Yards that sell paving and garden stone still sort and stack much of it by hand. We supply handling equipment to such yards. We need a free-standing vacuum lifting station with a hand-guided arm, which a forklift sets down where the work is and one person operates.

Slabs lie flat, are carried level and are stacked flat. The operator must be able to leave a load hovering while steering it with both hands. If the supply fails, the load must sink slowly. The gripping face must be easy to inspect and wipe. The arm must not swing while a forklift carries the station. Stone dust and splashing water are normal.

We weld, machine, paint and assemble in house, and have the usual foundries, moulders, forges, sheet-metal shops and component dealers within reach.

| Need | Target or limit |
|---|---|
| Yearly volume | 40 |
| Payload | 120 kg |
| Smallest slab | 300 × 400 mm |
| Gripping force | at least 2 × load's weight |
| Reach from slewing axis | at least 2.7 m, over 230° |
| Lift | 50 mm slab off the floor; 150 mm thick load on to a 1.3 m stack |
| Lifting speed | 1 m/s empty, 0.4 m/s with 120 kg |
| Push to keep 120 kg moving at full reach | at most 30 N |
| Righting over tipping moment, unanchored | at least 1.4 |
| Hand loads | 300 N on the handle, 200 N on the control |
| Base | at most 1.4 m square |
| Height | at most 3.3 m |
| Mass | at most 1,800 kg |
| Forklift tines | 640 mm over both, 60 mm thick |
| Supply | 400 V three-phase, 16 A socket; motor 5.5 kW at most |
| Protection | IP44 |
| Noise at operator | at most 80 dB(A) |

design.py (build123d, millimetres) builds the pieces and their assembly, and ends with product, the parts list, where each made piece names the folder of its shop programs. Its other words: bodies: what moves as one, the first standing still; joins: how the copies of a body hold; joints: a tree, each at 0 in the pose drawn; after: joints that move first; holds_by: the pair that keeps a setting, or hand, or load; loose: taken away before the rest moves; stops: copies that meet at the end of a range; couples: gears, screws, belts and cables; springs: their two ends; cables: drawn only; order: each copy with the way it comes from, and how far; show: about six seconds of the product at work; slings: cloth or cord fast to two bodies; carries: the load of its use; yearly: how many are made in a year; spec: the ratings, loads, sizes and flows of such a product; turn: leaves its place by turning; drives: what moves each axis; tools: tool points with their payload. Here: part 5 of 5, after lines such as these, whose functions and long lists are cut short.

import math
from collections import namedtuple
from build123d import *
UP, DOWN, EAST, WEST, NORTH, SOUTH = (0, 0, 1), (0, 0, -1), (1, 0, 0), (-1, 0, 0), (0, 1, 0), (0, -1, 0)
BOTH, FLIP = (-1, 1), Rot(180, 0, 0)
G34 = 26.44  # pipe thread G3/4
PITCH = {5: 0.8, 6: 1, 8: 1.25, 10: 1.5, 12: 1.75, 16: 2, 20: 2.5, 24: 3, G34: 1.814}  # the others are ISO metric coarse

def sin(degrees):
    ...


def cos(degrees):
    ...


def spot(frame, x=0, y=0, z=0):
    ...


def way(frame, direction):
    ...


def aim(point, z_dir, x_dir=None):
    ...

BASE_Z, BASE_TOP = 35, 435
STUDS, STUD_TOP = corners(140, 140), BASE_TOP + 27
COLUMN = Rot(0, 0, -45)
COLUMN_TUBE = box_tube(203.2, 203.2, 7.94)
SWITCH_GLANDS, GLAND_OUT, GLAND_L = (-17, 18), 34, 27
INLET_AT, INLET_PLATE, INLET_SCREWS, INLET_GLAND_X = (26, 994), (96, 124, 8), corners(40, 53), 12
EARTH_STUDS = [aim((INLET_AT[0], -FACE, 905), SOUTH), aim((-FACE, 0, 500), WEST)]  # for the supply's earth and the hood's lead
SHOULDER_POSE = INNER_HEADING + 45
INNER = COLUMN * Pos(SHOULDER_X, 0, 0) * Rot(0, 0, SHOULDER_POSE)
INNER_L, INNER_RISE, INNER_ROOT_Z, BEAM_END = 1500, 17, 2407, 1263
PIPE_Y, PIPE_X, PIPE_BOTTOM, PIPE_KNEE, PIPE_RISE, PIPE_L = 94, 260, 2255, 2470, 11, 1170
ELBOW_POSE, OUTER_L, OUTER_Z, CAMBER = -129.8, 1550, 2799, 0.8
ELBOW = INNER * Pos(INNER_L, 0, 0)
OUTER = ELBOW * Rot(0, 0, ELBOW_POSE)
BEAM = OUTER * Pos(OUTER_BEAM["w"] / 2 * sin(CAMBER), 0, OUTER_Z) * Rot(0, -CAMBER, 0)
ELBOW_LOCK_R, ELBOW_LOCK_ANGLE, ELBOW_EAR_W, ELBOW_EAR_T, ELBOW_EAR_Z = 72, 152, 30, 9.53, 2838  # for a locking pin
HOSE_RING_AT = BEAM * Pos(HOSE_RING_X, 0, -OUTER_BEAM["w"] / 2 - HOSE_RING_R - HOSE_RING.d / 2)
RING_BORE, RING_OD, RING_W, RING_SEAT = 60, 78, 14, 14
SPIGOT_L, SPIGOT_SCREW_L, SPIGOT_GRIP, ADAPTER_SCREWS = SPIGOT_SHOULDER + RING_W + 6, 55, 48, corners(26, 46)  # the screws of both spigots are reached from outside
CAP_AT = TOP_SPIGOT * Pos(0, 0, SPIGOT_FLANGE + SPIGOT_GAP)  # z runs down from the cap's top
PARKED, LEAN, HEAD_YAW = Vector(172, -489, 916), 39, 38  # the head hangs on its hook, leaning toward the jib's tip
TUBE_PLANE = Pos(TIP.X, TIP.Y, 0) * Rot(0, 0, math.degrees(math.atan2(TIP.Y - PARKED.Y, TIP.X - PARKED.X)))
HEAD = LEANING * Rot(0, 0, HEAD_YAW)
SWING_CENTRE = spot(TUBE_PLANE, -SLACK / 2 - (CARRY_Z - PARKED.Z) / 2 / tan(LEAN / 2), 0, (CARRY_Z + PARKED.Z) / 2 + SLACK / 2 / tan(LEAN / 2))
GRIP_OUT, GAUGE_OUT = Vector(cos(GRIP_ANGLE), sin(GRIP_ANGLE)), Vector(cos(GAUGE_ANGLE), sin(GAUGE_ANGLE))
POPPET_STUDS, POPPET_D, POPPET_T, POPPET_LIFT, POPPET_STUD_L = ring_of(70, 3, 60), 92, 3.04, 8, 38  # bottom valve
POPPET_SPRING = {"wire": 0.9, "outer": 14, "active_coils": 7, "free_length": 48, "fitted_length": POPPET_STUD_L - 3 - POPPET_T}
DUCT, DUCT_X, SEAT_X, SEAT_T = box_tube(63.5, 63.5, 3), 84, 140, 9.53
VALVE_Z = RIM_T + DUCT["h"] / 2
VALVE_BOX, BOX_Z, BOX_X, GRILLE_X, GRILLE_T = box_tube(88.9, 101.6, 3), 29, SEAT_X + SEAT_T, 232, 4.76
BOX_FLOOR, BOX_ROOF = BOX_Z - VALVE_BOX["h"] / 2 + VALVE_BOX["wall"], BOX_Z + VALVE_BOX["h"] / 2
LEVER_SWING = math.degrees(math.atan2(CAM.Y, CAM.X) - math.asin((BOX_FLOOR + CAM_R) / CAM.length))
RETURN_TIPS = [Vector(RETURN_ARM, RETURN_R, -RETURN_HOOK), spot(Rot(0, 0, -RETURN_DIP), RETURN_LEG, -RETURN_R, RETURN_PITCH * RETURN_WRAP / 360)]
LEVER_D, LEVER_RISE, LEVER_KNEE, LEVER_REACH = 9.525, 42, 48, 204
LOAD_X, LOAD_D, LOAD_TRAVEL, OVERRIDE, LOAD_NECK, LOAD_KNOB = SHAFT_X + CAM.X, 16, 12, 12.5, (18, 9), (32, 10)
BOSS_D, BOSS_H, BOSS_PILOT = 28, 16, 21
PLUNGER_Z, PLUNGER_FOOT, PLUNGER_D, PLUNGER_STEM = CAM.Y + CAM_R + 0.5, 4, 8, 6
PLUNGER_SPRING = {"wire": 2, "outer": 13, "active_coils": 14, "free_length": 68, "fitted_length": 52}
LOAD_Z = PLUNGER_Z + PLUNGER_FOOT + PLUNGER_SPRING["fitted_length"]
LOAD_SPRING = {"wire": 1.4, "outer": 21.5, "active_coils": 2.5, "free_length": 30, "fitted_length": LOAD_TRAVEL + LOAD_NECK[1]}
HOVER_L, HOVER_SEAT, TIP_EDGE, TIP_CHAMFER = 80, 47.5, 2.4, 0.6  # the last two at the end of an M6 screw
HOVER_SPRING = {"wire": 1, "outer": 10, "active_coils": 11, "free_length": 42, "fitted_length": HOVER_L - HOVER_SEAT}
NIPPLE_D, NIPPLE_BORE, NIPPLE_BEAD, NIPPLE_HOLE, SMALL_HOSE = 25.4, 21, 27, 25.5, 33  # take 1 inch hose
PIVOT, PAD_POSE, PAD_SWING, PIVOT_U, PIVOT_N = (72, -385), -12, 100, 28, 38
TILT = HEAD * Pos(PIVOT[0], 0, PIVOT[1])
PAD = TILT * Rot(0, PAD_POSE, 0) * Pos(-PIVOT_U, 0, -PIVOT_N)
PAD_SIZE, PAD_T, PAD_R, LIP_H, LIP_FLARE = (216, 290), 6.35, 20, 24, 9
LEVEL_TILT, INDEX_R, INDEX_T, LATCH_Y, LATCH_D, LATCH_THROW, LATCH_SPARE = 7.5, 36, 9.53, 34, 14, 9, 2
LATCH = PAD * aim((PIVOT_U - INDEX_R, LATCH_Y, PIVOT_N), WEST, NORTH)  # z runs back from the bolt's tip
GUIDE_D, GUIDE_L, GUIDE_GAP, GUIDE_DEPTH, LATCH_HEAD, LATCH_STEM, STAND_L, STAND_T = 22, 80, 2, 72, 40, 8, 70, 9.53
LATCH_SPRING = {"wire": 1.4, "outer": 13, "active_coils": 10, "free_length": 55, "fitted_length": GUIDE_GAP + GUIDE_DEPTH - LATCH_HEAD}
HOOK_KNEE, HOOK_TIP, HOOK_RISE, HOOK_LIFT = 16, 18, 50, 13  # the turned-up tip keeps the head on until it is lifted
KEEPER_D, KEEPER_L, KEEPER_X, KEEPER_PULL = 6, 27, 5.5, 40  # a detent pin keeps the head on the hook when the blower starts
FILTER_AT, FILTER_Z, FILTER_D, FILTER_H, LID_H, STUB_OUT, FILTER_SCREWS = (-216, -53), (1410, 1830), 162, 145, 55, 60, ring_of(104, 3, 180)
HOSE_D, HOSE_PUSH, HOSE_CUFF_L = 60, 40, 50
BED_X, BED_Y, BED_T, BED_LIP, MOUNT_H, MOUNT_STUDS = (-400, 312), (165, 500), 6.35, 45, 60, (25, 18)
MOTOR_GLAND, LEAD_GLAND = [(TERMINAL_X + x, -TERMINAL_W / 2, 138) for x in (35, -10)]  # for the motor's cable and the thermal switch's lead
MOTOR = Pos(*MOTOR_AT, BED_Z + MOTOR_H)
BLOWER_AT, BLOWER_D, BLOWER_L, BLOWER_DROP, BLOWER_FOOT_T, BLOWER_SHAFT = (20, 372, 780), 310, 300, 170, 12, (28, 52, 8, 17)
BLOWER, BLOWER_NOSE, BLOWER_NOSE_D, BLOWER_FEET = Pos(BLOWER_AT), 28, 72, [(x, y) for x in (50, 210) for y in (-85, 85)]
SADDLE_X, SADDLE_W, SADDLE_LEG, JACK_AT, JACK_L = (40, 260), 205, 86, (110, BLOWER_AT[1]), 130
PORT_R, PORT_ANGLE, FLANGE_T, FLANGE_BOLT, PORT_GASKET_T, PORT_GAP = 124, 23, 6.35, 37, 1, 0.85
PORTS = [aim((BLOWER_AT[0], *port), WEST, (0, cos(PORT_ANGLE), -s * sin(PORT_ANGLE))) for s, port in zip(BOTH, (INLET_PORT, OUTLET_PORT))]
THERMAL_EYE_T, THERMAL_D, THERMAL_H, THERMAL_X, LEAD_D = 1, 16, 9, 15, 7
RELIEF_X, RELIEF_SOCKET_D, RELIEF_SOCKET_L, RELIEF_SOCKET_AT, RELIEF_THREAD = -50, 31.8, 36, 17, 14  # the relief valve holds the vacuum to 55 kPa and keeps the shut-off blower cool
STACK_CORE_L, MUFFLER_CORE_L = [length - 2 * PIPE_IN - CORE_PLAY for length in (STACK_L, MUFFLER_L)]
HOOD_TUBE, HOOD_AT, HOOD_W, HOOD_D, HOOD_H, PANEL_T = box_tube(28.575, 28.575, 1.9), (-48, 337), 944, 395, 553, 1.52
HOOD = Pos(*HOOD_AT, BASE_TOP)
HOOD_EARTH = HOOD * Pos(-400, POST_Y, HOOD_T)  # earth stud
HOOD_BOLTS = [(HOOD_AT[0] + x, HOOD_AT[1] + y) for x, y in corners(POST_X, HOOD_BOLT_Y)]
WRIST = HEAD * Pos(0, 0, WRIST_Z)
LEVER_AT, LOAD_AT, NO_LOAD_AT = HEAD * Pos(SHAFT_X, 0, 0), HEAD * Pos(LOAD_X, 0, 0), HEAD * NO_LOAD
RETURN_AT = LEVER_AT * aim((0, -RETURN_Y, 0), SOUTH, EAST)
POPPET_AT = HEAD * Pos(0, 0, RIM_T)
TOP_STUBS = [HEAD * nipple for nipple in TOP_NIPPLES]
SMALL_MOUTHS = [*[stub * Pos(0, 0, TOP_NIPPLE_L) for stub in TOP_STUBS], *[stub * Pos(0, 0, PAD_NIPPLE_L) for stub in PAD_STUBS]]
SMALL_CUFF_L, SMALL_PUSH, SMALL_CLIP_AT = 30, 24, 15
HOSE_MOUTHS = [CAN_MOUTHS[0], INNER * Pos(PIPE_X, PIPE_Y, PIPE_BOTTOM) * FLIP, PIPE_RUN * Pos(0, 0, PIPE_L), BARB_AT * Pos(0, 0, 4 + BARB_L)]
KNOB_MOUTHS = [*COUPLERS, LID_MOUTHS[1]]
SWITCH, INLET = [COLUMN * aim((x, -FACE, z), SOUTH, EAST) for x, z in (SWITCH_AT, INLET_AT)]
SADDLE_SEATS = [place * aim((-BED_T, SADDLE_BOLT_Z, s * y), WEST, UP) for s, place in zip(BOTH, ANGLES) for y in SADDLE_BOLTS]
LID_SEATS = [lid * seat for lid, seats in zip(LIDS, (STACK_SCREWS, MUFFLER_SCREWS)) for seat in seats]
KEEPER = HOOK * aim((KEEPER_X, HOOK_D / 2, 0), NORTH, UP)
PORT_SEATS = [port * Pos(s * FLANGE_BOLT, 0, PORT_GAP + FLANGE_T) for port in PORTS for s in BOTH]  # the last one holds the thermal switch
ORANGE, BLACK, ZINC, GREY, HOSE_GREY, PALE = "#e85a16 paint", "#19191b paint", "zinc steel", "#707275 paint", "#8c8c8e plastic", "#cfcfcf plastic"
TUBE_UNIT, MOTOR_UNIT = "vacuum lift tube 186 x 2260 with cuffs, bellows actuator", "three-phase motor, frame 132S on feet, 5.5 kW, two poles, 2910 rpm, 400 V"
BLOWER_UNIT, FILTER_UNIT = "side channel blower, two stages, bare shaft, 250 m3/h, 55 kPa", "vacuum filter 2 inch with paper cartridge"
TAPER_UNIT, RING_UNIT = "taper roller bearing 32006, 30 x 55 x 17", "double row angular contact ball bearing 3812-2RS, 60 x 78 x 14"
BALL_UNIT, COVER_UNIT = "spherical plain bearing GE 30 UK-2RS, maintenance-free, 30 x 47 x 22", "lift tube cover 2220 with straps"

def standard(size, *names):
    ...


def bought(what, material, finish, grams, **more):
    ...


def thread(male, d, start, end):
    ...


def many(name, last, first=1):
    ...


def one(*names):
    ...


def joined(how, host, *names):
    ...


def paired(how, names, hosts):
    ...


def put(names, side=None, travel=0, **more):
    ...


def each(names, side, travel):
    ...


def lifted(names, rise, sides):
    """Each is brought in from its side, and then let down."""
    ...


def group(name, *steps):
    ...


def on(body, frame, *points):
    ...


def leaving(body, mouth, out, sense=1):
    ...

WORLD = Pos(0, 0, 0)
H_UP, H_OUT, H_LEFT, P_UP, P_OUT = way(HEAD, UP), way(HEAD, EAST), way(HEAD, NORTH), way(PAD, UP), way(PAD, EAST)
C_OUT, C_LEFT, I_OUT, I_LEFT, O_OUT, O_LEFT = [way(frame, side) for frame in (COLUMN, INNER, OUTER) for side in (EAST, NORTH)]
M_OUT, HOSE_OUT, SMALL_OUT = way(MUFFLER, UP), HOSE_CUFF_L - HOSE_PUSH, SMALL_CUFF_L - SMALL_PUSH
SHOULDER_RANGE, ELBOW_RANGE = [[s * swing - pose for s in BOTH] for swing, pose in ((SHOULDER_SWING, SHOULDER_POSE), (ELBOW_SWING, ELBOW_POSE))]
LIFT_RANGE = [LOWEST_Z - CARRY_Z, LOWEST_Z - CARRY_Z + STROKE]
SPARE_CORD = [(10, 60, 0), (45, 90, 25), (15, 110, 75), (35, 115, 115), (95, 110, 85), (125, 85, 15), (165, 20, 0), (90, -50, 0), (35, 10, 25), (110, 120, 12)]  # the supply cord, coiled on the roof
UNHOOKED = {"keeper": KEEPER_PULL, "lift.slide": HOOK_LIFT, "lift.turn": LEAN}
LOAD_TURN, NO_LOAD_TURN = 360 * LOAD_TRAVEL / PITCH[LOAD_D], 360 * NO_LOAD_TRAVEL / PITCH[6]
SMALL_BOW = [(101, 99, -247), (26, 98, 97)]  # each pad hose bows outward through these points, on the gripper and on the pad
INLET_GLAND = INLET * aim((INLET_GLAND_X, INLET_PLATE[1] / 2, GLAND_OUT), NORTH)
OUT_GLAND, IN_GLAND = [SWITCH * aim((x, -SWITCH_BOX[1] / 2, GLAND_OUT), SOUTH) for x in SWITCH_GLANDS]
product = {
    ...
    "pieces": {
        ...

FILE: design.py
        "Frame plug": bought("round tube plug 25.4", "TPE", "black plastic", 6),
        "Cushion spacer": bought("spacer sleeve 6.4 x 12 x 4", "steel", ZINC, 2.5),
        "Locking pin": bought("bent locking pin 16 x 110 with collar", "steel", ZINC, 320),
        "Motor switch": bought("motor protection switch 400 V 9 to 12.5 A with 230 V undervoltage release, enclosed IP55", "ABS", "#d9d9d6 plastic", 650),
        "Thermal switch": bought("sealed thermal switch on an M6 eye, opens when hot, 250 V 2.5 A, silicone lead 2 x 0.75 mm2 x 800, set as the blower's maker agrees", "brass", "nickel", 15),
        "Wall inlet": bought("wall inlet IEC 60309, 3P+N+E 16 A 400 V, IP44", "PA6", "#c4c4c2 plastic", 260),
        "Earth lug": bought("ring terminal M6, 2.5 mm2", "copper", "tin", 0.7),
        "Earth stud": bought("weld stud with flange M6 x 12", "steel", "copper", 3, threads=[thread(True, 6, (0, 0, 1.5), (0, 0, 12))]),
        "Pipe clamp": bought("pipe clamp 60 with M8 stud", "steel", ZINC, 150, threads=[thread(True, 8, (0, 0, 0), (0, 0, -COLUMN_TUBE["wall"] - 2))]),
        "Filter can": bought(FILTER_UNIT, "steel", BLACK, 1450, threads=[thread(False, 8, (x, y, 0), (x, y, 14)) for x, y in FILTER_SCREWS]),
        "Filter lid": bought(FILTER_UNIT, "steel", BLACK, 700),
        "Filter cartridge": bought(FILTER_UNIT, "card", "#e6dcc0 paint", 280),
        "Short hose": bought("straight coupling hose 2 inch x 55", "rubber", "black rubber", 50),
        "Suction hose": bought("spiral suction hose 2 inch x 2520", "TPE", HOSE_GREY, 1900),
        "Hose cuff": bought("hose cuff 2 inch", "rubber", HOSE_GREY, 45, flexible=True),
        "Hose clip": bought("worm drive hose clip 50 to 70", "stainless steel 304", "stainless steel", 30, flexible=True),
        "Knob clip": bought("worm drive hose clip 50 to 70 with thumb knob", "stainless steel 304", "stainless steel", 36),
        "Seam clip": bought("worm drive hose clip 70 to 90", "stainless steel 304", "stainless steel", 24, flexible=True),
        "Small cuff": bought("hose cuff 1 inch", "rubber", PALE, 12, flexible=True),
        "Small clip": bought("worm drive hose clip 25 to 40", "stainless steel 304", "stainless steel", 15),
        "Taper cup": bought(TAPER_UNIT, "steel", "steel", 56),
        "Taper cone": bought(TAPER_UNIT, "steel", "steel", 114),
        "Ball outer": bought(BALL_UNIT, "steel", "steel", 65),
        "Ball inner": bought(BALL_UNIT, "steel", "chrome", 80),
        "Jib seal": bought("rotary shaft seal 40 x 62 x 7, type A, nbr", "rubber NBR", "black rubber", 19),
        "Swivel seal": bought("rotary shaft seal 65 x 85 x 10, type A, nbr", "rubber NBR", "black rubber", 33),
        "Bearing outer": bought(RING_UNIT, "steel", "steel", 66),
        "Bearing balls": bought(RING_UNIT, "steel", "steel", 21),
        "Bearing inner": bought(RING_UNIT, "steel", "steel", 58),
        "Circlip": bought("shaft circlip DIN 471 60 x 2, groove 57 x 2.15", "spring steel", "blackened steel", 13.3, flexible=True),
        "Lift tube": bought(TUBE_UNIT, "fabric", "black fabric", 4200, flexible=True),
        "Tube cuff": bought(TUBE_UNIT, "rubber", "black rubber", 160, flexible=True),
        "Tube clamp": bought("worm drive band clip 180 to 200", "stainless steel 304", "stainless steel", 60, flexible=True),
        "Top sleeve": bought("ribbed rubber sleeve 192 x 114", "rubber", "#5a5a5c rubber", 280, flexible=True),
        "Bottom sleeve": bought("rubber sleeve 192 x 70", "rubber", "black rubber", 190, flexible=True),
        "Tube cover": bought(COVER_UNIT, "fabric", "#1e1e20 fabric", 900, flexible=True),
        "Top strap": bought(COVER_UNIT, "fabric", "#141415 fabric", 30, flexible=True),
        "Bottom strap": bought(COVER_UNIT, "fabric", "#141415 fabric", 10, flexible=True),
        "Lever bush": bought("flanged plain bush 16 x 18 x 9, flange 24, plastic", "PA6", "#3c3c3c plastic", 1),
        "Pad bush": bought("flanged plain bush 12 x 14 x 12, flange 20, plastic", "PA6", "#3c3c3c plastic", 1),
        "Rocker pin": bought("slotted spring pin ISO 8752 6 x 24, heavy duty, 26 kN", "spring steel", "blackened steel", 3.3),
        "Hover screw": bought("knurled thumb screw M6 x 80", "steel", "blackened steel", 40, threads=[thread(True, 6, (0, 0, 0), (0, 0, -HOVER_L))]),
        "Gauge plug": bought("wing screw M8 x 16", "steel", "blackened steel", 25, threads=[thread(True, 8, (0, 0, 0), (0, 0, -16))]),
        "Pad seal": bought("lip seal for a suction plate 216 x 290", "rubber EPDM", "#77787a rubber", 330),
        "Hand grip": bought("rubber hand grip 25.4 x 150", "rubber", "#3a3a3c rubber", 65),
        "Rubber mount": bought("rubber mount 55 x 60, two studs M10, 1.5 kN", "rubber NR", "black rubber", 240,
                               threads=[thread(True, 10, (0, 0, 0), (0, 0, -MOUNT_STUDS[0])), thread(True, 10, (0, 0, MOUNT_H), (0, 0, MOUNT_H + MOUNT_STUDS[1]))]),
        "Motor housing": bought(MOTOR_UNIT, "aluminium", GREY, 28560),
        "Motor cowl": bought(MOTOR_UNIT, "steel", GREY, 1260),
        "Motor shaft": bought(MOTOR_UNIT, "steel", "steel", 12180),
        "Blower housing": bought(BLOWER_UNIT, "aluminium", BLACK, 24000, threads=[thread(False, 6, *[spot(BLOWER.inverse() * port, s * FLANGE_BOLT, 0, z) for z in (0, -16)]) for port in PORTS for s in BOTH]),
        "Blower rotor": bought(BLOWER_UNIT, "aluminium", "steel", 6000),
        "V-belt": bought("narrow V-belt XPZ 687", "rubber", "black rubber", 45, flexible=True),
        "Relief socket": bought("weld-in socket G3/4 x 36", "steel", BLACK, 75, threads=[thread(False, G34, (0, 0, RELIEF_SOCKET_L), (0, 0, 0))]),
        "Relief valve": bought("vacuum relief valve G3/4, set to 55 kPa", "brass", "brass", 340, threads=[thread(True, G34, (0, 0, 0), (0, 0, -RELIEF_THREAD))]),
        "Exhaust hose": bought("silicone hose 44.5 x 54 x 230, 250 C", "silicone", "black rubber", 200),
        "Exhaust clip": bought("worm drive hose clip 40 to 60", "stainless steel 304", "stainless steel", 27, flexible=True),
        "Exhaust elbow": bought("tube bend 90 degrees 44.45 x 1.6", "stainless steel 304", "stainless steel", 320),
        "Stack liner": bought("glass wool sleeve for 450 C, 45 x 79 x 660, bore faced with glass cloth", "glass wool felt", "#d8d2b8 fabric", 240),
        "Muffler liner": bought("glass wool sleeve for 450 C, 45 x 79 x 111, bore faced with glass cloth", "glass wool felt", "#d8d2b8 fabric", 40),
        **{name: bought(f"perforated silencer tube 44.45 x 1.2 x {length}, holes 3, 30% open", "stainless steel 304", "stainless steel", grams)
           for name, length, grams in (("Stack core", STACK_CORE_L, 640), ("Muffler core", MUFFLER_CORE_L, 120))},
        "Lid screw": {"bought": "TAPPING 4.2x9.5", "finish": "blackened steel"},
        **standard("ISO4017 M6x12", "Earth bolt", "Guard bolt"),
        **standard("ISO4017 M8x16", "Filter bolt", "Park bolt", "Stay bolt", "Frame screw"),
        **standard("ISO4017 M8x20", "Stack bolt"),
        **standard("ISO4017 M8x35", "Housing bolt"),
        **standard("ISO4017 M10x35", "Motor bolt"),
        **standard("ISO4017 M10x25", "Saddle bolt"),
        **standard("ISO4017 M10x20", "Angle bolt"),
        **standard("ISO4017 M12x35", "Blower bolt"),
        **standard("ISO4017 M12x130", "Jack bolt"),
        **standard("ISO4762 M10x25", "Hood bolt"),
        **standard("ISO4762 M5x16", "Switch screw", "Inlet screw", "Eye screw"),
        **standard("ISO4762 M5x50", "Poppet screw"),
        **standard("ISO4762 M5x100", "Grille screw"),
        **standard("ISO4762 M6x20", "Port screw"),
        **standard("ISO4762 M6x60", "Check screw"),
        **standard("ISO4762 M6x55", "Spigot screw"),
        **standard("ISO4762 M6x30", "Adapter screw"),
        **standard("ISO10642 M6x60", "Wrist screw"),
        **standard("ISO10642 M12x35", "Pin screw"),
        **standard("ISO4026 M5x8", "Lever screw"),
        **standard("ISO4026 M8x12", "Pulley screw"),
        **standard("ISO4026 M10x30", "Grip stud"),
        **standard("ISO7380 M5x30", "Flap screw"),
        **standard("ISO7380 M5x20", "Plug screw"),
        **standard("ISO7380 M6x8", "Manifold screw"),
        **standard("ISO7380 M6x30", "Handle screw"),
        **standard("ISO7380 M10x12", "Vent screw"),
        **standard("TAPPING 4.2x13", "Panel screw", "Roof screw"),
        **standard("ISO4032 M6", "Earth nut"),
        **standard("ISO4032 M10", "Motor nut"),
        **standard("ISO7040 M10", "Mount nut", "Hanger nut", "Pad nut"),
        **standard("ISO4032 M12", "Jack nut"),
        **standard("ISO4032 M20", "Column nut"),
        **standard("ISO7040 M12", "Blower nut"),
        **standard("ISO7089 M10", "Motor washer", "Saddle washer", "Angle washer", "Hanger washer", "Pad washer"),
        **standard("ISO7089 M20", "Column washer"),
        **standard("DIN6799 5", "Plunger clip"),
    },
    "bodies": {
        "frame": one("Base floor"),
        "keeper pin": one("Keeper pin"),
        "inner link": one("Shoulder sleeve", "Sleeve foot", "Sleeve end", *many("Shoulder bumper", 2), *many("Stub axle", 2), *many("Ball inner", 2), *many("Taper cone", 2), "Inner beam", "Nose post",
                          "Elbow bumper", "Lower fork", "Upper fork", "Arm pipe", *many("Pipe tab", 2), "Elbow pin", "Pin shim", "Pin cap", "Pin screw", *many("Bearing spacer", 2), "Friction disc",
                          *many("Friction screw", 2), *many("Hose cuff", 3, 2), *many("Hose clip", 3, 2)),
        "outer link": one("Elbow hub", "Elbow ear", *many("Taper cup", 2), *many("Jib seal", 2), "Outer beam", "Tip plate", "Hanger", "Hose ring", "Swivel elbow", "Hanger bolt", "Hanger washer", "Hanger nut",
                          "Vent screw", "Hose barb", "Hose cuff-4", "Hose clip-4", "Spigot", *many("Spigot screw", 4), "Bearing inner-1", "Circlip-1"),
        "swivel": one("Tube cap", "Swivel seal-1", "Bearing outer-1", "Bearing balls-1", "Check seat", *many("Check screw", 4), "Check flap", "Flap stop", "Flap screw",
                      "Tube cuff-1", *many("Tube clamp", 2), "Top sleeve", "Top strap"),
        "head": one("Head floor", "Head shell", "Shell bead", "Valve duct", "Valve plate", "Valve box", *many("Handle block", 2), "Handle", *many("Handle screw", 4), "Seat ring", *many("Lever bush", 2),
                    "Valve spring", "Inlet grille", *many("Grille screw", 2), "Hover boss", "Load spring", "Hover spring", *many("Poppet stud", 3), *many("Poppet spring", 3),
                    *many("Poppet screw", 3), "Park eye", *many("Eye screw", 2), "Wrist gasket", "Wrist housing", *many("Wrist screw", 4), "Wrist grip", "Grip stud", "Gauge plug",
                    "Swivel seal-2", "Bearing outer-2", "Bearing balls-2", "Tube cuff-2", *many("Tube clamp", 4, 3), "Bottom sleeve", "Bottom strap"),
        "lever": one("Lever shaft", "Control lever", *many("Lever screw", 2), "Rocker", "Rocker pin", "Valve plug", "Plug facing", "Plug screw"),
        "poppet": one("Poppet"),
        "load screw": one("Load screw", "Plunger spring"),
        "plunger": one("Plunger", "Plunger clip"),
        "no-load screw": one("Hover screw"),
        "gripper": one("Wrist spigot", "Bearing inner-2", "Circlip-2", "Guard disc", "Cushion", *many("Cushion spacer", 4), "Adapter", *many("Adapter screw", 4), "Manifold", *many("Manifold cap", 2),
                       "Manifold screw", *many("Top nipple", 2), "Gripper leg", "Pad knuckle", "Index disc", *many("Pad bush", 2), *many("Small cuff", 2), *many("Small clip", 2)),
        "pad": one("Pad plate", "Pad seal", *many("Pad lug", 2), "Pad bolt", "Pad washer", "Pad nut", *many("Pad nipple", 2), "Latch stand", "Latch guide", "Latch spring", *many("Frame sleeve", 2),
                   *many("Frame screw", 2), "Pad handle", "Pad rail", "Tilt bar", "Hand grip", *many("Frame plug", 2), *many("Small cuff", 4, 3), *many("Small clip", 4, 3)),
        "latch": one("Latch bolt", "Latch knob"),
        "motor rotor": one("Motor shaft", "Motor pulley", "Pulley screw-1"),
        "blower rotor": one("Blower rotor", "Blower pulley", "Pulley screw-2"),
    },
    # Screws in tapped holes, other than the setting screws, go in with thread locker; the relief valve, the gauge plug and the manifold's screw with sealant.
    "joins": [
        *joined("weld", "Base floor", *many("Base end wall", 2), *many("Base side wall", 2), *many("Foot socket", 4), *many("Anchor bolt", 4)),
        *[join for wall in many("Base end wall", 2) for join in joined("weld", wall, *many("Base side wall", 2))],
        *joined("weld", "Cage hoop-1", *many("Cage post", 4), *many("Cage bar", 2), *many("Cage bar", 6, 5)),
        *joined("weld", "Cage hoop-2", *many("Cage post", 4), *many("Cage bar", 4, 3), *many("Cage bar", 8, 7)),
        *joined("weld", "Anchor plate", "Anchor frame", *many("Anchor bolt", 4)),
        *joined("glue", "Concrete", "Base floor", "Cage hoop-1", *many("Concrete insert", 8)),  # the inserts are bonded with resin; skin and cage are cast in
        *joined("weld", "Column", "Column foot", "Column cap", "Column lug", *many("Filter shelf", 2), "Pin holder", "Rest bar", "Silencer bar"),
        *joined("weld", "Filter shelf-1", "Grab handle"),
        *joined("press", "Rest bar", "Rest plug"),
        *paired("rests", many("Locking pin", 2), one("Column foot", "Pin holder")),
        *joined("weld", "Park arm", "Park plate", "Park hook"),
        *paired("clamp", many("Hose clip", 8), [*many("Hose cuff", 4), *one("Suction hose", "Suction hose"), *many("Short hose", 2)]),
        *paired("clamp", many("Knob clip", 3), [*many("Short hose", 2), "Suction hose-1"]),
        *paired("press", many("Hose cuff", 4), one("Filter can-1", "Arm pipe", "Arm pipe", "Hose barb")),
        *paired("press", many("Short hose", 2) * 2, one("Filter lid-1", "Filter can-2", "Filter link", "Filter link")),
        *joined("press", "Suction hose", "Filter lid-2", "Suction pipe"),
        *joined("clamp", "Suction hose", *many("Pipe clamp", 2)),
        *paired("press", many("Housing dowel", 4) * 2, sorted(many("Bearing housing", 2) * 2) + one("Column lug", "Column lug", "Column cap", "Column cap")),
        *paired("press", many("Ball outer", 2), many("Bearing housing", 2)),
        *joined("press", "Elbow hub", *many("Taper cup", 2), *many("Jib seal", 2)),
        *paired("weld", many("Stub axle", 2), one("Sleeve foot", "Sleeve end")),  # on the inner side, away from the journals
        *joined("weld", "Shoulder sleeve", "Sleeve foot", "Sleeve end", "Inner beam"),
        *joined("glue", "Inner beam", *many("Shoulder bumper", 2)),
        *joined("weld", "Nose post", "Inner beam", "Lower fork", "Upper fork"),
        *joined("weld", "Inner beam", "Lower fork", *many("Pipe tab", 2)),
        *joined("weld", "Arm pipe", *many("Pipe tab", 2)),
        *joined("glue", "Nose post", "Elbow bumper"),
        *joined("weld", "Elbow hub", "Elbow ear"),
        *joined("weld", "Outer beam", "Elbow hub", "Tip plate", "Hose ring"),
        *joined("weld", "Tip plate", "Hanger"),
        *joined("linked", "Hanger bolt", "Hanger", "Swivel elbow"),
        *joined("glue", "Swivel elbow", "Hose barb"),
        *paired("press", many("Swivel seal", 2), one("Tube cap", "Wrist housing")),
        *paired("glue", many("Bearing outer", 2), one("Tube cap", "Wrist housing")),  # a weak retaining compound, which lets them be drawn
        *paired("press", many("Bearing inner", 2), one("Spigot", "Wrist spigot")),
        *paired("snap", one(*many("Circlip", 2), "Plunger clip"), one("Spigot", "Wrist spigot", "Plunger")),
        *paired("press", many("Tube cuff", 2), one("Tube cap", "Head shell")),
        *paired("clamp", many("Tube clamp", 4), sorted(many("Tube cuff", 2) * 2)),
        *paired("press", one("Top sleeve", "Bottom sleeve"), many("Tube cuff", 2)),
        *paired("tie", one("Top strap", "Bottom strap"), one("Top sleeve", "Head floor")),
        *joined("glue", "Lift tube", *many("Tube cuff", 2)),  # vulcanised by the tube's maker
        *joined("sew", "Tube cover", "Top strap", "Bottom strap"),
        *joined("weld", "Head floor", "Head shell", "Valve duct"),
        *joined("weld", "Head shell", "Shell bead"),
        *joined("weld", "Valve duct", "Head shell", "Valve plate"),
        *joined("weld", "Valve box", "Valve plate", *many("Handle block", 2), "Hover boss"),
        *joined("glue", "Valve plate", "Seat ring"),
        *joined("press", "Valve box", *many("Lever bush", 2)),
        *joined("glue", "Valve plug", "Plug facing"),
        *joined("press", "Rocker pin", "Rocker", "Lever shaft"),
        *joined("weld", "Manifold", "Adapter", *many("Manifold cap", 2), *many("Top nipple", 2), "Gripper leg"),
        *joined("weld", "Pad knuckle", "Gripper leg", "Index disc"),
        *joined("press", "Pad knuckle", *many("Pad bush", 2)),
        *joined("weld", "Pad plate", *many("Pad lug", 2), *many("Pad nipple", 2), *many("Frame sleeve", 2), "Latch stand"),
        *joined("weld", "Latch stand", "Latch guide"),
        *joined("weld", "Pad handle", "Pad rail", "Tilt bar"),
        *joined("glue", "Pad plate", "Pad seal"),
        *paired("press", one("Hand grip", *many("Frame plug", 2)), one("Pad handle", "Pad handle", "Pad rail")),
        *paired("press", many("Small cuff", 4), [*many("Top nipple", 2), *many("Pad nipple", 2)]),
        *paired("clamp", many("Small clip", 4), many("Small cuff", 4)),
        *joined("weld", "Bed", "Guard wall", "Motor slot cover", "Blower slot cover"),
        *joined("weld", "Guard wall", "Motor slot cover", "Blower slot cover"),
        *joined("weld", "Belt guard", "Motor cheek", "Blower cheek"),
        *paired("weld", one("Suction pipe", "Relief socket", "Exhaust stub"), one("Suction flange", "Suction pipe", "Exhaust flange")),
        *joined("press", "Blower housing", "Nose collar"),
        *joined("press", "Exhaust hose", "Exhaust stub", "Exhaust pipe"),
        *joined("clamp", "Exhaust hose", *many("Exhaust clip", 2)),
        *joined("weld", "Stack stay", "Stack band", "Stay plate"),
        *joined("weld", "Long rail-1", "Earth stud"),
        *joined("weld", "Muffler lid", "Exhaust pipe"),
        *joined("weld", "Muffler cap", "Exhaust elbow", "Muffler core", "Muffler shell"),
        *joined("weld", "Stack cap", "Exhaust elbow", "Stack core"),
        *joined("weld", "Stack shell", "Stack cap", "Stack band"),
        *joined("clamp", "Stack shell", "Seam clip"),
        *[join for post, rails in zip(many("Hood post", 4), ((1, 2), (1, 2), (3, 4), (3, 4))) for join in joined("weld", post, *[f"Side rail-{k}" for k in rails])],
        *[join for rail, posts in zip(many("Long rail", 3), ((2, 4), (2, 4), (1, 3))) for join in joined("weld", rail, *[f"Hood post-{k}" for k in posts])],
        *paired("weld", ["Side panel-1"] * 2 + ["Side panel-2"] * 2, many("Side rail", 4)),
    ],
    "joints": [
        {"name": "keeper", "type": "slide", "on": "frame", "moves": "keeper pin", "at": list(spot(KEEPER)), "axis": list(way(KEEPER, UP)), "range": [0, KEEPER_PULL], "loose": True},
        {"name": "shoulder", "type": "hinge", "on": "frame", "moves": "inner link", "at": list(spot(INNER, 0, 0, INNER_ROOT_Z)), "axis": UP, "range": SHOULDER_RANGE, "holds_by": "hand", "after": UNHOOKED},
        {"name": "elbow", "type": "hinge", "on": "inner link", "moves": "outer link", "at": list(spot(ELBOW, 0, 0, OUTER_Z)), "axis": UP, "range": ELBOW_RANGE,
         "holds_by": one("Friction disc", "Elbow hub"), "after": {**UNHOOKED, "shoulder": -SHOULDER_POSE}},
        {"name": "swivel", "type": "hinge", "on": "outer link", "moves": "swivel", "at": list(spot(CAP_AT, 0, 0, RING_SEAT)), "axis": UP, "after": UNHOOKED},
        # The floor ends the slide below, and the tube's closed coils above
        {"name": "lift", "type": "turn-slide", "on": "swivel", "moves": "head", "at": list(SWING_CENTRE), "axis": UP, "about": list(way(TUBE_PLANE, SOUTH)), "range": {"slide": LIFT_RANGE, "turn": [0, LEAN]},
         "holds_by": "load", "after": UNHOOKED},
        {"name": "lever", "type": "hinge", "on": "head", "moves": "lever", "at": list(spot(LEVER_AT)), "axis": list(H_LEFT), "range": [0, LEVER_SWING]},
        {"name": "poppet", "type": "slide", "on": "head", "moves": "poppet", "at": list(spot(POPPET_AT)), "axis": list(H_UP), "range": [0, POPPET_LIFT], "holds_by": "load"},
        {"name": "load hover", "type": "screw", "on": "head", "moves": "load screw", "at": list(spot(LOAD_AT, 0, 0, BOX_ROOF)), "axis": list(-H_UP), "pitch": PITCH[LOAD_D], "range": [0, LOAD_TURN],
         "holds_by": one("Load spring", "Load screw"), "after": {"lever": LEVER_SWING}},
        {"name": "override", "type": "slide", "on": "load screw", "moves": "plunger", "at": list(spot(LOAD_AT, 0, 0, LOAD_Z)), "axis": list(H_UP), "range": [0, OVERRIDE]},
        {"name": "empty hover", "type": "screw", "on": "head", "moves": "no-load screw", "at": list(spot(NO_LOAD_AT, 0, 0, HOVER_SEAT)), "axis": list(way(NO_LOAD_AT, DOWN)), "pitch": PITCH[6],
         "range": [0, NO_LOAD_TURN], "holds_by": one("Hover spring", "Hover screw"), "after": {"poppet": POPPET_LIFT}},
        {"name": "wrist", "type": "hinge", "on": "head", "moves": "gripper", "at": list(spot(WRIST, 0, 0, RING_SEAT)), "axis": list(H_UP), "holds_by": "hand", "after": UNHOOKED},
        {"name": "tilt", "type": "hinge", "on": "gripper", "moves": "pad", "at": list(spot(TILT)), "axis": list(H_LEFT), "range": [0, PAD_SWING], "holds_by": one("Latch bolt", "Index disc"),
         "after": {**UNHOOKED, "latch": -LATCH_SPARE}},
        {"name": "latch", "type": "slide", "on": "pad", "moves": "latch", "at": list(spot(LATCH)), "axis": list(P_OUT), "range": [-LATCH_SPARE, LATCH_THROW], "after": {**UNHOOKED, "tilt": LEVEL_TILT}},
        {"name": "motor", "type": "hinge", "on": "frame", "moves": "motor rotor", "at": list(spot(MOTOR)), "axis": EAST},
        {"name": "blower", "type": "hinge", "on": "frame", "moves": "blower rotor", "at": BLOWER_AT, "axis": EAST},
    ],
    "stops": [
        *[{"joint": "shoulder", "at": end, "between": one(name, "Column")} for end, name in zip(SHOULDER_RANGE, many("Shoulder bumper", 2))],
        *[{"joint": "elbow", "at": end, "between": one("Outer beam", "Elbow bumper")} for end in ELBOW_RANGE],
        {"joint": "lever", "at": 0, "between": one("Plug facing", "Seat ring")},
        {"joint": "lever", "at": LEVER_SWING, "between": one("Rocker", "Valve box")},
        {"joint": "poppet", "at": 0, "between": one("Poppet", "Head floor")},
        {"joint": "poppet", "at": POPPET_LIFT, "between": one("Poppet", "Poppet stud")},
        {"joint": "load hover", "at": LOAD_TURN, "between": one("Load screw", "Hover boss")},
        {"joint": "override", "at": 0, "between": one("Plunger clip", "Load screw")},
        {"joint": "override", "at": OVERRIDE, "between": one("Plunger", "Load screw")},
        {"joint": "empty hover", "at": NO_LOAD_TURN, "between": one("Hover screw", "Poppet")},
        {"joint": "latch", "at": -LATCH_SPARE, "between": one("Latch bolt", "Latch guide")},
        {"joint": "latch", "at": LATCH_THROW, "between": one("Latch bolt", "Index disc")},
        {"joint": "tilt", "at": 0, "between": one("Pad plate", "Gripper leg")},
        {"joint": "tilt", "at": PAD_SWING, "between": one("Pad handle", "Gripper leg")},
    ],
    "couples": [{"follows": "blower", "drive": "motor", "between": one("Blower pulley", "Motor pulley"), "belt": belt} for belt in many("V-belt", 2)],
    "slings": [["Lift tube-1", "swivel", "head"], ["Tube cover-1", "swivel", "head"]],
    "springs": [
        {"copy": "Valve spring-1", "from": on("head", RETURN_AT, RETURN_TIPS[1])[0], "to": on("lever", RETURN_AT, RETURN_TIPS[0])[0]},
        *[{"copy": spring, "from": on("head", POPPET_AT, (x, y, POPPET_T + POPPET_SPRING["fitted_length"]))[0], "to": on("poppet", POPPET_AT, (x, y, POPPET_T))[0]}
          for spring, (x, y) in zip(many("Poppet spring", 3), POPPET_STUDS)],
        *[{"copy": f"{name}-1", "from": on(seat, frame, (0, 0, z))[0], "to": on(pushed, frame, (0, 0, z + spring["fitted_length"]))[0]} for name, spring, frame, z, seat, pushed in (
            ("Hover spring", HOVER_SPRING, NO_LOAD_AT, HOVER_SEAT, "head", "no-load screw"), ("Load spring", LOAD_SPRING, LOAD_AT, BOX_ROOF + BOSS_H, "head", "load screw"),
            ("Plunger spring", PLUNGER_SPRING, LOAD_AT, PLUNGER_Z + PLUNGER_FOOT, "plunger", "load screw"), ("Latch spring", LATCH_SPRING, LATCH, LATCH_HEAD, "latch", "pad"))],
    ],
    "drives": [
        # 50 and 55 kPa on the tube's mean area; the speed is the empty head's, and 120 kg rises at about half of it.
        {"joint": "lift.slide", "by": many("Tube cuff", 2), "rated": 1460, "peak": 1610, "speed": 1000},
        {"joint": "motor", "by": one("Motor housing", "Motor shaft"), "rated": 18, "peak": 45, "speed": 17460},
    ],
    "tools": [{"on": "Pad plate-1", "at": list(spot(PAD, 0, 0, -PAD_T - LIP_H)), "payload_kg": 120}],

    # One supply: 400 V, three phases, 16 A, from the site's socket to the wall inlet; 5 x 2.5 mm2 from there to the motor switch.
    # The switch's buttons start and stop the only drive; it trips at 10.6 A and drops out when the supply fails or the thermal switch opens.
    # 7 x 2.5 mm2 runs from the switch to the motor's terminal box, where two of its cores lead the undervoltage release's circuit on through the thermal switch.
    # 2.5 mm2 runs from the inlet's earth pin to the column, and from the column to the hood.
    # The lift is worked by air from the hand valve: there is no board, encoder or electric brake, and no sensor but the thermal switch.
    # The first four entries are the air hoses that move. Those of the pad are flexible spiral hose 25 x 33, 231 long between the cuffs and good for a radius of 40; at any tilt they keep over two diameters.
    "cables": [
        {"d": HOSE_D, "finish": HOSE_GREY, "through": [
            leaving("frame", HOSE_MOUTHS[0], HOSE_OUT), *on("frame", WORLD, (-165, 150, 1190), (-60, 215, 1085), (90, 190, 1060)),
            *on("inner link", INNER, (136, PIPE_Y, 1186), (254, PIPE_Y, 1342), (297, PIPE_Y, 1558), (288, PIPE_Y, 1774), (262, PIPE_Y, 2080)), leaving("inner link", HOSE_MOUTHS[1], HOSE_OUT, -1)]},
        {"d": HOSE_D, "finish": HOSE_GREY, "through": [
            leaving("inner link", HOSE_MOUTHS[2], HOSE_OUT), *on("inner link", INNER, (1580, PIPE_Y, 2700), (1715, 20, 2705)),
            *on("outer link", OUTER, (30, 220, 2705), (250, 185, 2700), (550, 45, 2705)), ["outer link", list(spot(HOSE_RING_AT)), list(O_OUT)], leaving("outer link", HOSE_MOUTHS[3], HOSE_OUT, -1)]},
        *[{"d": SMALL_HOSE, "finish": PALE, "through": [
            leaving("gripper", top, SMALL_OUT), *[on(body, frame, (x, s * y, z))[0] for body, frame, (x, y, z) in zip(("gripper", "pad"), (HEAD, PAD), SMALL_BOW)], leaving("pad", low, SMALL_OUT, -1)]}
          for s, top, low in zip(BOTH, SMALL_MOUTHS[:2], SMALL_MOUTHS[2:])],
        {"d": 14, "finish": "black rubber", "through": [leaving("frame", INLET_GLAND, GLAND_L - 15), leaving("frame", IN_GLAND, GLAND_L - 15, -1)]},
        {"d": 14, "finish": "black rubber", "through": [
            leaving("frame", OUT_GLAND, GLAND_L - 15), *on("frame", COLUMN, (-34, -140, 1060), (-36, -145, 900)), *on("frame", WORLD, (-175, 0, 770), (-208, 130, 755)),
            leaving("frame", MOTOR * aim(MOTOR_GLAND, SOUTH), GLAND_L - 15, -1)]},
        {"d": LEAD_D, "finish": "black rubber", "through": [
            leaving("frame", PORT_SEATS[-1] * Pos(THERMAL_X, 0, 0), THERMAL_H),
            *on("frame", WORLD, (-85, 470, 872), (-135, 430, 838), (-146, 330, 826), (-158, 220, 824), (-190, 150, 812), (-232, 138, 788), (-253, 175, 772)),
            leaving("frame", MOTOR * aim(LEAD_GLAND, SOUTH), GLAND_L - 15, -1)]},
        {"d": 4, "finish": "#b5c400 plastic", "through": [["frame", list(point), DOWN] for point in (spot(INLET, 0, -INLET_PLATE[1] / 2, 3), spot(COLUMN * EARTH_STUDS[0], 0, 0, 2.5) + (0, 0, 6))]},
        {"d": 4, "finish": "#b5c400 plastic", "through": [
            ["frame", list(spot(COLUMN * EARTH_STUDS[1], 0, 0, 2.5) - (0, 0, 6)), DOWN], *on("frame", Pos(0, 0, BASE_TOP + 6), (-100, 130, 2), (-200, 270, 0), (-330, 345, 0), (-425, 400, 0), (-448, 470, 18)),
            ["frame", list(spot(HOOD_EARTH, 0, -7, 3)), NORTH]]},
        {"d": 10, "finish": "black rubber", "through": on("frame", HOOD * Pos(-HOOD_W / 2, 0, HOOD_H + PANEL_T + 5), *SPARE_CORD)},
    ],
    "order": [
        put("Base floor"),
        put(many("Foot socket", 4), UP, 120),
        put("Base end wall-1", SOUTH, 100), put("Base end wall-2", NORTH, 100), put("Base side wall-1", WEST, 50), put("Base side wall-2", EAST, 50),
        group("cage", put("Cage hoop-1"), put(many("Cage bar", 2), UP, 30), put(many("Cage bar", 6, 5), DOWN, 30), put(many("Cage post", 4), UP, 200), put("Cage hoop-2", UP, 50),
              put(many("Cage bar", 4, 3), UP, 50), put(many("Cage bar", 8, 7), NORTH, 1150)),
        put("@cage", UP, 420),
        put(many("Anchor bolt", 4), UP, 320), put("Anchor plate", UP, 80), put("Anchor frame", UP, 60),
        put("Concrete", in_place="poured"),
        put(many("Concrete insert", 8), UP, 80), put(many("Levelling foot", 4), DOWN, 70),
        group("column", put("Column foot"), put("Column", UP, 30), put("Column cap", UP, 30), put("Column lug", C_OUT, 230), put(many("Filter shelf", 2), -C_OUT, 30),
              put("Grab handle", DOWN, 30), put("Pin holder", -C_LEFT, 30), put(["Rest bar", "Silencer bar"], WEST, 150), put("Rest plug", WEST, 30)),
        put("@column", UP, 80),
        *lifted(many("Column washer", 4) + many("Column nut", 4), 35, [(4 * x, 4 * y, 0) for x, y in STUDS * 2]), *each(many("Locking pin", 2), UP, 120),
        *[put([f"Filter {part}-{k}" for part in ("can", "lid", "cartridge")], path=[[0, 0, STUB_OUT + 5], list(C_OUT * -200)]) for k in (2, 1)],
        *each(many("Filter bolt", 6), DOWN, 25),
        group("guard", put("Belt guard"), put("Motor cheek", WEST, 20), put("Blower cheek", EAST, 20)),
        group("motor", put(["Motor housing", "Motor cowl", "Motor shaft"]), put("Motor pulley", EAST, 90), put("Pulley screw-1", UP, 50)),
        group("blower", put(["Blower housing", "Blower rotor"]), put("Nose collar", WEST, 80), put("Blower pulley", WEST, 60), put("Pulley screw-2", UP, 40),
              put("Blower saddle", DOWN, 20), put(["Blower nut-1", "Blower nut-3"], SOUTH, 100), put(["Blower nut-2", "Blower nut-4"], NORTH, 100), put(many("Blower bolt", 4), DOWN, 130)),
        group("jack", put("Jack bolt"), put("Jack nut-1", DOWN, 50)),
        group("suction", put("Suction flange"), put("Suction pipe", WEST, 20), put("Relief socket", SOUTH, 20), put("Relief valve", SOUTH, 20)),
        group("exhaust", put("Exhaust flange"), put("Exhaust stub", WEST, 20)),
        group("power unit", put("Bed"), put("Guard wall", UP, 20), put(["Motor slot cover", "Blower slot cover"], UP, 400),
              put(many("Saddle angle", 2), UP, 20), put(many("Angle washer", 4), DOWN, 50), put(many("Angle bolt", 4), DOWN, 60), put("@jack", UP, 50), put("Jack nut-2", DOWN, 50),
              put("@motor", NORTH, 350), put(many("Motor bolt", 4), DOWN, 60), put(many("Motor washer", 4), UP, 16), put(many("Motor nut", 4), UP, 14), put("@blower", NORTH, 300),
              *[put(f"Saddle {part}-{k}", path=[list(way(seat, UP) * 25.2), [0, math.copysign(300, spot(seat).Y - BLOWER_AT[1]) if spot(seat).X > JACK_AT[0] else 300, 0]])
                for k, seat in enumerate(SADDLE_SEATS, 1) for part in ("washer", "bolt")],
              put(many("V-belt", 2), in_place="wound"), put("@guard", NORTH, 300), put(many("Guard bolt", 2), UP, 30),
              put(many("Port gasket", 2), WEST, 8), put("@suction", WEST, 8), put("@exhaust", WEST, 8), put("Thermal switch", WEST, 20), *each(many("Port screw", 4), WEST, 25)),
        put(many("Rubber mount", 4), UP, 40),
        put("@power unit", path=[[0, 0, 20], [0, 80, 0], [0, 0, 50], [0, 500, 0]]),
        *lifted(many("Mount nut", 4), 12, [(-200, -200, 0), (0, 250, 0), (350, 0, 0), (350, 0, 0)]),
        group("stay", put("Stack stay"), put("Stay plate", C_OUT, 20), put("Stack band", UP, 50)),
        group("muffler inlet", put("Muffler lid"), put("Exhaust pipe", M_OUT, 30)),
        group("silencers", put("Exhaust elbow"), put("Muffler cap", M_OUT, 30), put("Muffler core", M_OUT, 30), put("Muffler shell", M_OUT, 130),
              put("Stack cap", UP, 30), put("Stack core", UP, 50), put("Stack shell", UP, 700), put("@stay", UP, 450), put("Seam clip", UP, 150),
              put("Muffler liner", M_OUT, 130), put("@muffler inlet", M_OUT, 30),
              put("Stack liner", UP, 700), put("Stack lid", UP, 50), *[put(f"Lid screw-{k}", way(seat, UP), 15) for k, seat in enumerate(LID_SEATS, 1)]),
        put("@silencers", WEST, 450), put("Stack bolt", NORTH, 25), put(many("Stay bolt", 2), -C_OUT, 20), put("Exhaust hose", in_place="threaded"), put(many("Exhaust clip", 2), in_place="opened"),
        group("hood", put("Hood post-1"), put(many("Side rail", 2), NORTH, 20), put("Hood post-2", NORTH, 20), put(many("Long rail", 3), EAST, 20), put(many("Hood post", 4, 3), EAST, 20),
              put(many("Side rail", 4, 3), EAST, 50), put("Earth stud", UP, 20), put("Earth lug-3", UP, 20), put("Earth nut", UP, 20),
              put("Side panel-1", WEST, 20), put("Side panel-2", EAST, 20), put(["Left panel", "Right panel"], NORTH, 20),
              put(many("Panel screw", 8), NORTH, 20), put("Roof", UP, 20), put(many("Roof screw", 6), UP, 20)),
        put("@hood", NORTH, 450), *[put(f"Hood bolt-{k}", path=[[0, 0, 57], [-math.copysign(24, x), 0, 0], [0, -800, 0]]) for k, (x, y) in enumerate(HOOD_BOLTS, 1)],
        *[put(f"Earth {part}-{k}", side, 20) for k, side in ((1, -C_LEFT), (2, -C_OUT)) for part in ("lug", "bolt")],
        put(["Motor switch", "Wall inlet"], -C_LEFT, 30), put(many("Switch screw", 2), -C_LEFT, 100), put(many("Inlet screw", 4), -C_LEFT, 110),
        put(many("Pipe clamp", 2), -C_LEFT, 20),
        group("parking bracket", put("Park plate"), put("Park arm", C_OUT, 20), put("Park hook", C_OUT, 20)),
        put("@parking bracket", C_OUT, 30), *[put(bolt, path=[list(C_OUT * 20), list(C_LEFT * -150)]) for bolt in many("Park bolt", 2)],
        *[group(name, put(f"Bearing housing-{k}"), put([f"Ball outer-{k}", f"Ball inner-{k}"], side, 35)) for k, name, side in ((1, "lower bearing", UP), (2, "upper bearing", DOWN))],
        *[group(name, put(plate), put(f"Stub axle-{k}", side, 40)) for k, name, plate, side in ((1, "lower stub", "Sleeve foot", DOWN), (2, "upper stub", "Sleeve end", UP))],
        group("inner link", put("Shoulder sleeve"), put("@lower stub", DOWN, 20), put("@upper stub", UP, 20), put("Inner beam", I_OUT, 20), put("Nose post", I_OUT, 20), put("Lower fork", I_OUT, 170),
              put("Upper fork", UP, 20), put(many("Pipe tab", 2), I_LEFT, 20), put("Arm pipe", I_LEFT, 60), put("Elbow bumper", I_OUT, 250),
              put("Shoulder bumper-1", -I_LEFT, 20), put("Shoulder bumper-2", I_LEFT, 20), put("@lower bearing", DOWN, 40), put("@upper bearing", UP, 40)),
        put("@inner link", C_OUT, 200),
        put(many("Housing bolt", 4), DOWN, 40), put(many("Housing bolt", 8, 5), UP, 40), put(many("Housing dowel", 2), DOWN, 40), put(many("Housing dowel", 4, 3), UP, 40),
        group("outer link", put("Elbow hub"), put("Outer beam", O_OUT, 30), put("Elbow ear", way(ELBOW * Rot(0, 0, ELBOW_LOCK_ANGLE), EAST), 20), put("Tip plate", O_OUT, 20), put("Hanger", O_OUT, 20), put("Hose ring", DOWN, 20),
              put("Vent screw", way(BEAM, DOWN), 20), put(["Taper cup-1", "Taper cone-1"], DOWN, 40), put(["Taper cup-2", "Taper cone-2"], UP, 40), put("Jib seal-1", DOWN, 20), put("Jib seal-2", UP, 20),
              put("Bearing spacer-1", DOWN, 20), put("Bearing spacer-2", UP, 20), put("Friction disc", UP, 20)),
        put("@outer link", -I_LEFT, 150),
        put("Elbow pin", UP, 200), put("Pin shim", DOWN, 10), put("Pin cap", DOWN, 20), put("Pin screw", DOWN, 50), put(many("Friction screw", 2), UP, 25),
        group("check valve", put("Check seat"), put("Check flap", UP, 60), put("Flap stop", UP, 60), put("Flap screw", UP, 60)),
        group("swivel", put("Swivel elbow"), put("Hose barb", -O_OUT, 25), put("Spigot", DOWN, 20), put(many("Spigot screw", 4), UP, 70),
              put("Swivel seal-1", DOWN, 40), put("Tube cap", DOWN, 50), put(["Bearing outer-1", "Bearing balls-1", "Bearing inner-1"], DOWN, 90), put("Circlip-1", DOWN, 80),
              put("@check valve", DOWN, 70), put(many("Check screw", 4), DOWN, 70)),
        put("@swivel", DOWN, 60), put("Hanger bolt", -O_LEFT, 70), *each(["Hanger washer", "Hanger nut"], O_LEFT, 30),
        group("pad frame", put("Pad handle"), put("Pad rail", P_OUT, 20), put("Tilt bar", -P_OUT, 20), put("Hand grip", H_LEFT, 190), put(many("Frame plug", 2), P_OUT, 25)),
        group("pad", put("Pad plate"), put("Latch stand", P_UP, 20), put("Latch guide", P_UP, 20), put(many("Pad lug", 2), P_UP, 20), put(many("Pad nipple", 2), P_UP, 20), put(many("Frame sleeve", 2), P_UP, 20),
              put("Pad seal", -P_UP, 30), put("Latch spring", P_OUT, 90), put("Latch bolt", P_OUT, 120), put("Latch knob", -P_OUT, 20)),
        group("gripper", put("Manifold"), put("Gripper leg", -H_UP, 20), *[put(f"Top nipple-{k}", way(stub, UP), 30) for k, stub in enumerate(TOP_STUBS, 1)], put("Manifold cap-1", -H_OUT, 20),
              put("Manifold cap-2", H_OUT, 20), put("Adapter", H_UP, 20), put("Pad knuckle", H_LEFT, 80), put("Index disc", H_LEFT, 30), put("Pad bush-1", -H_LEFT, 20), put("Pad bush-2", H_LEFT, 20),
              put("@pad", -P_UP, 90), put("Pad bolt", -H_LEFT, 160), *each(["Pad washer", "Pad nut"], H_LEFT, 25), put("@pad frame", -P_OUT, 240), put(many("Frame screw", 2), P_UP, 20),
              put("Manifold screw", -H_LEFT, 15), put("Cushion", H_UP, 20), put(many("Cushion spacer", 4), H_UP, 20), put("Guard disc", H_UP, 20)),
        group("wrist", put("Wrist spigot"), put("Swivel seal-2", H_UP, 40), put("Wrist housing", H_UP, 50), put(["Bearing outer-2", "Bearing balls-2", "Bearing inner-2"], H_UP, 50), put("Circlip-2", H_UP, 40),
              *each(["Grip stud", "Wrist grip"], way(HEAD, GRIP_OUT), 25), put("Gauge plug", way(HEAD, GAUGE_OUT), 25), put("Wrist gasket", H_UP, 20)),
        group("rocker", put("Rocker"), put("Valve plug", -H_OUT, 20), put("Plug screw", H_OUT, 45), put("Plug facing", -H_OUT, 15), put("Valve spring", -H_LEFT, 30)),
        group("plunger", put("Plunger"), put("Plunger spring", H_UP, 120), put("Load screw", H_UP, 70), put("Plunger clip", -H_OUT, 15)),
        group("head", put("Head floor"), put("Head shell", H_UP, 20), put("Shell bead", H_UP, 20), put("Valve duct", H_OUT, 40), put("Valve plate", H_OUT, 20), put("Valve box", H_OUT, 20),
              put("Hover boss", H_UP, 20), put("Handle block-1", -H_LEFT, 20), put("Handle block-2", H_LEFT, 20), put("Seat ring", H_OUT, 110), put("Lever bush-1", -H_LEFT, 20), put("Lever bush-2", H_LEFT, 20),
              put("@rocker", H_OUT, 100), put("Lever shaft", H_LEFT, 135), put("Rocker pin", H_OUT, 90), put("Load spring", H_UP, 20), put("@plunger", H_UP, 110),
              put("Inlet grille", H_OUT, 20), put(many("Grille screw", 2), H_OUT, 110),
              put("Control lever", way(HEAD, (cos(LEVER_RISE), 0, sin(LEVER_RISE))), 25), put("Lever screw-1", -H_LEFT, 15), put("Lever screw-2", H_LEFT, 15),
              put("Handle", H_OUT, 300), put(many("Handle screw", 2), -H_LEFT, 45), put(many("Handle screw", 4, 3), H_LEFT, 45), put("Park eye", -H_UP, 20), put(many("Eye screw", 2), -H_UP, 20),
              put("@wrist", -H_UP, 40), put(many("Wrist screw", 4), H_UP, 220), put("Poppet", H_UP, 170), put(many("Poppet spring", 3), H_UP, 170), put(many("Poppet stud", 3), H_UP, 170),
              put(many("Poppet screw", 3), H_UP, 180), put("Hover spring", way(NO_LOAD_AT, UP), 40), put("Hover screw", way(NO_LOAD_AT, UP), 90),
              put("@gripper", -H_UP, 20), *[put(screw, path=[list(H_UP * -35), list(H_LEFT * 5 * y)]) for screw, (x, y) in zip(many("Adapter screw", 4), ADAPTER_SCREWS)]),
        put("@head", path=[[0, 0, HOOK_LIFT], list(way(TUBE_PLANE, EAST) * 80)]), put("Keeper pin", way(KEEPER, UP), KEEPER_PULL),
        # Tube, sleeves, cover and hoses are bent and pushed on by hand, and the belts are laid in with the blower let down
        put(["Lift tube", *many("Tube cuff", 2)], in_place="threaded"), put(many("Tube clamp", 4), in_place="opened"), put(["Top sleeve", "Bottom sleeve"], in_place="threaded"),
        put(["Tube cover", "Top strap", "Bottom strap"], in_place="threaded"),
        *[put(clip, path=[list(way(mouth, UP) * HOSE_PUSH), list(C_OUT * -150)]) for clip, mouth in zip(many("Knob clip", 3), KNOB_MOUTHS)],
        put("Filter link", -C_OUT, 150), put([*many("Short hose", 2), "Suction hose"], in_place="threaded"),
        *[put(f"Hose cuff-{k}", way(mouth, UP), HOSE_PUSH + 10) for k, mouth in enumerate(HOSE_MOUTHS, 1)],
        put(many("Hose clip", 8), in_place="opened"),
        *[put(f"Small {part}-{k}", way(mouth, UP), SMALL_CUFF_L) for k, mouth in enumerate(SMALL_MOUTHS, 1) for part in ("cuff", "clip")],
    ],
    "show": [
        {"move": {"keeper": KEEPER_PULL}, "seconds": 0.2},
        {"move": {"lift.slide": HOOK_LIFT}, "seconds": 0.2},
        {"move": {**UNHOOKED, "tilt": LEVEL_TILT, "motor": 720}, "seconds": 1},
        {"move": {"lift.slide": -450, "tilt": PAD_SWING / 2, "lever": LEVER_SWING, "motor": 1080}, "seconds": 0.6},
        {"move": {"lift.slide": -850, "tilt": LEVEL_TILT, "motor": 1440}, "seconds": 0.5},
        {"move": {"lift.slide": LIFT_RANGE[0], "latch": LATCH_THROW, "motor": 1800}, "seconds": 0.4},
        {"move": {"lift.slide": -250, "lever": 0, "poppet": POPPET_LIFT, "motor": 2520}, "seconds": 1.1},
        {"move": {"shoulder": -125, "elbow": 60, "swivel": 60, "wrist": 90, "motor": 3600}, "seconds": 1.9},
        {"move": {"lift.slide": -750, "lever": LEVER_SWING, "poppet": 0, "motor": 4320}, "seconds": 1},
    ],
    "carries": [{"on": ["Tube cap-1"], "newtons": 1420}],  # the rated load with head, gripper and tube
    "spec": {
        "grams": 1500000,
        "volts": 400,
        "watts": 5500,
        "ip": 44,
        "loads": [{"on": "Pad plate-1", "newtons": 1180, "way": list(-P_UP)}, {"on": "Handle-1", "newtons": 300, "way": list(-H_UP)}, {"joint": "lever", "newtons": 200}],
        "flows": [{"of": "air", "bar": 0.55, "in": list(spot(HEAD, GRILLE_X - 10, 22, VALVE_Z)), "out": list(spot(HEAD, DUCT_X + 10, 0, VALVE_Z)), "open": {"lever": LEVER_SWING}, "shut": {"lever": 0}, "bore": 10}],
    },
}
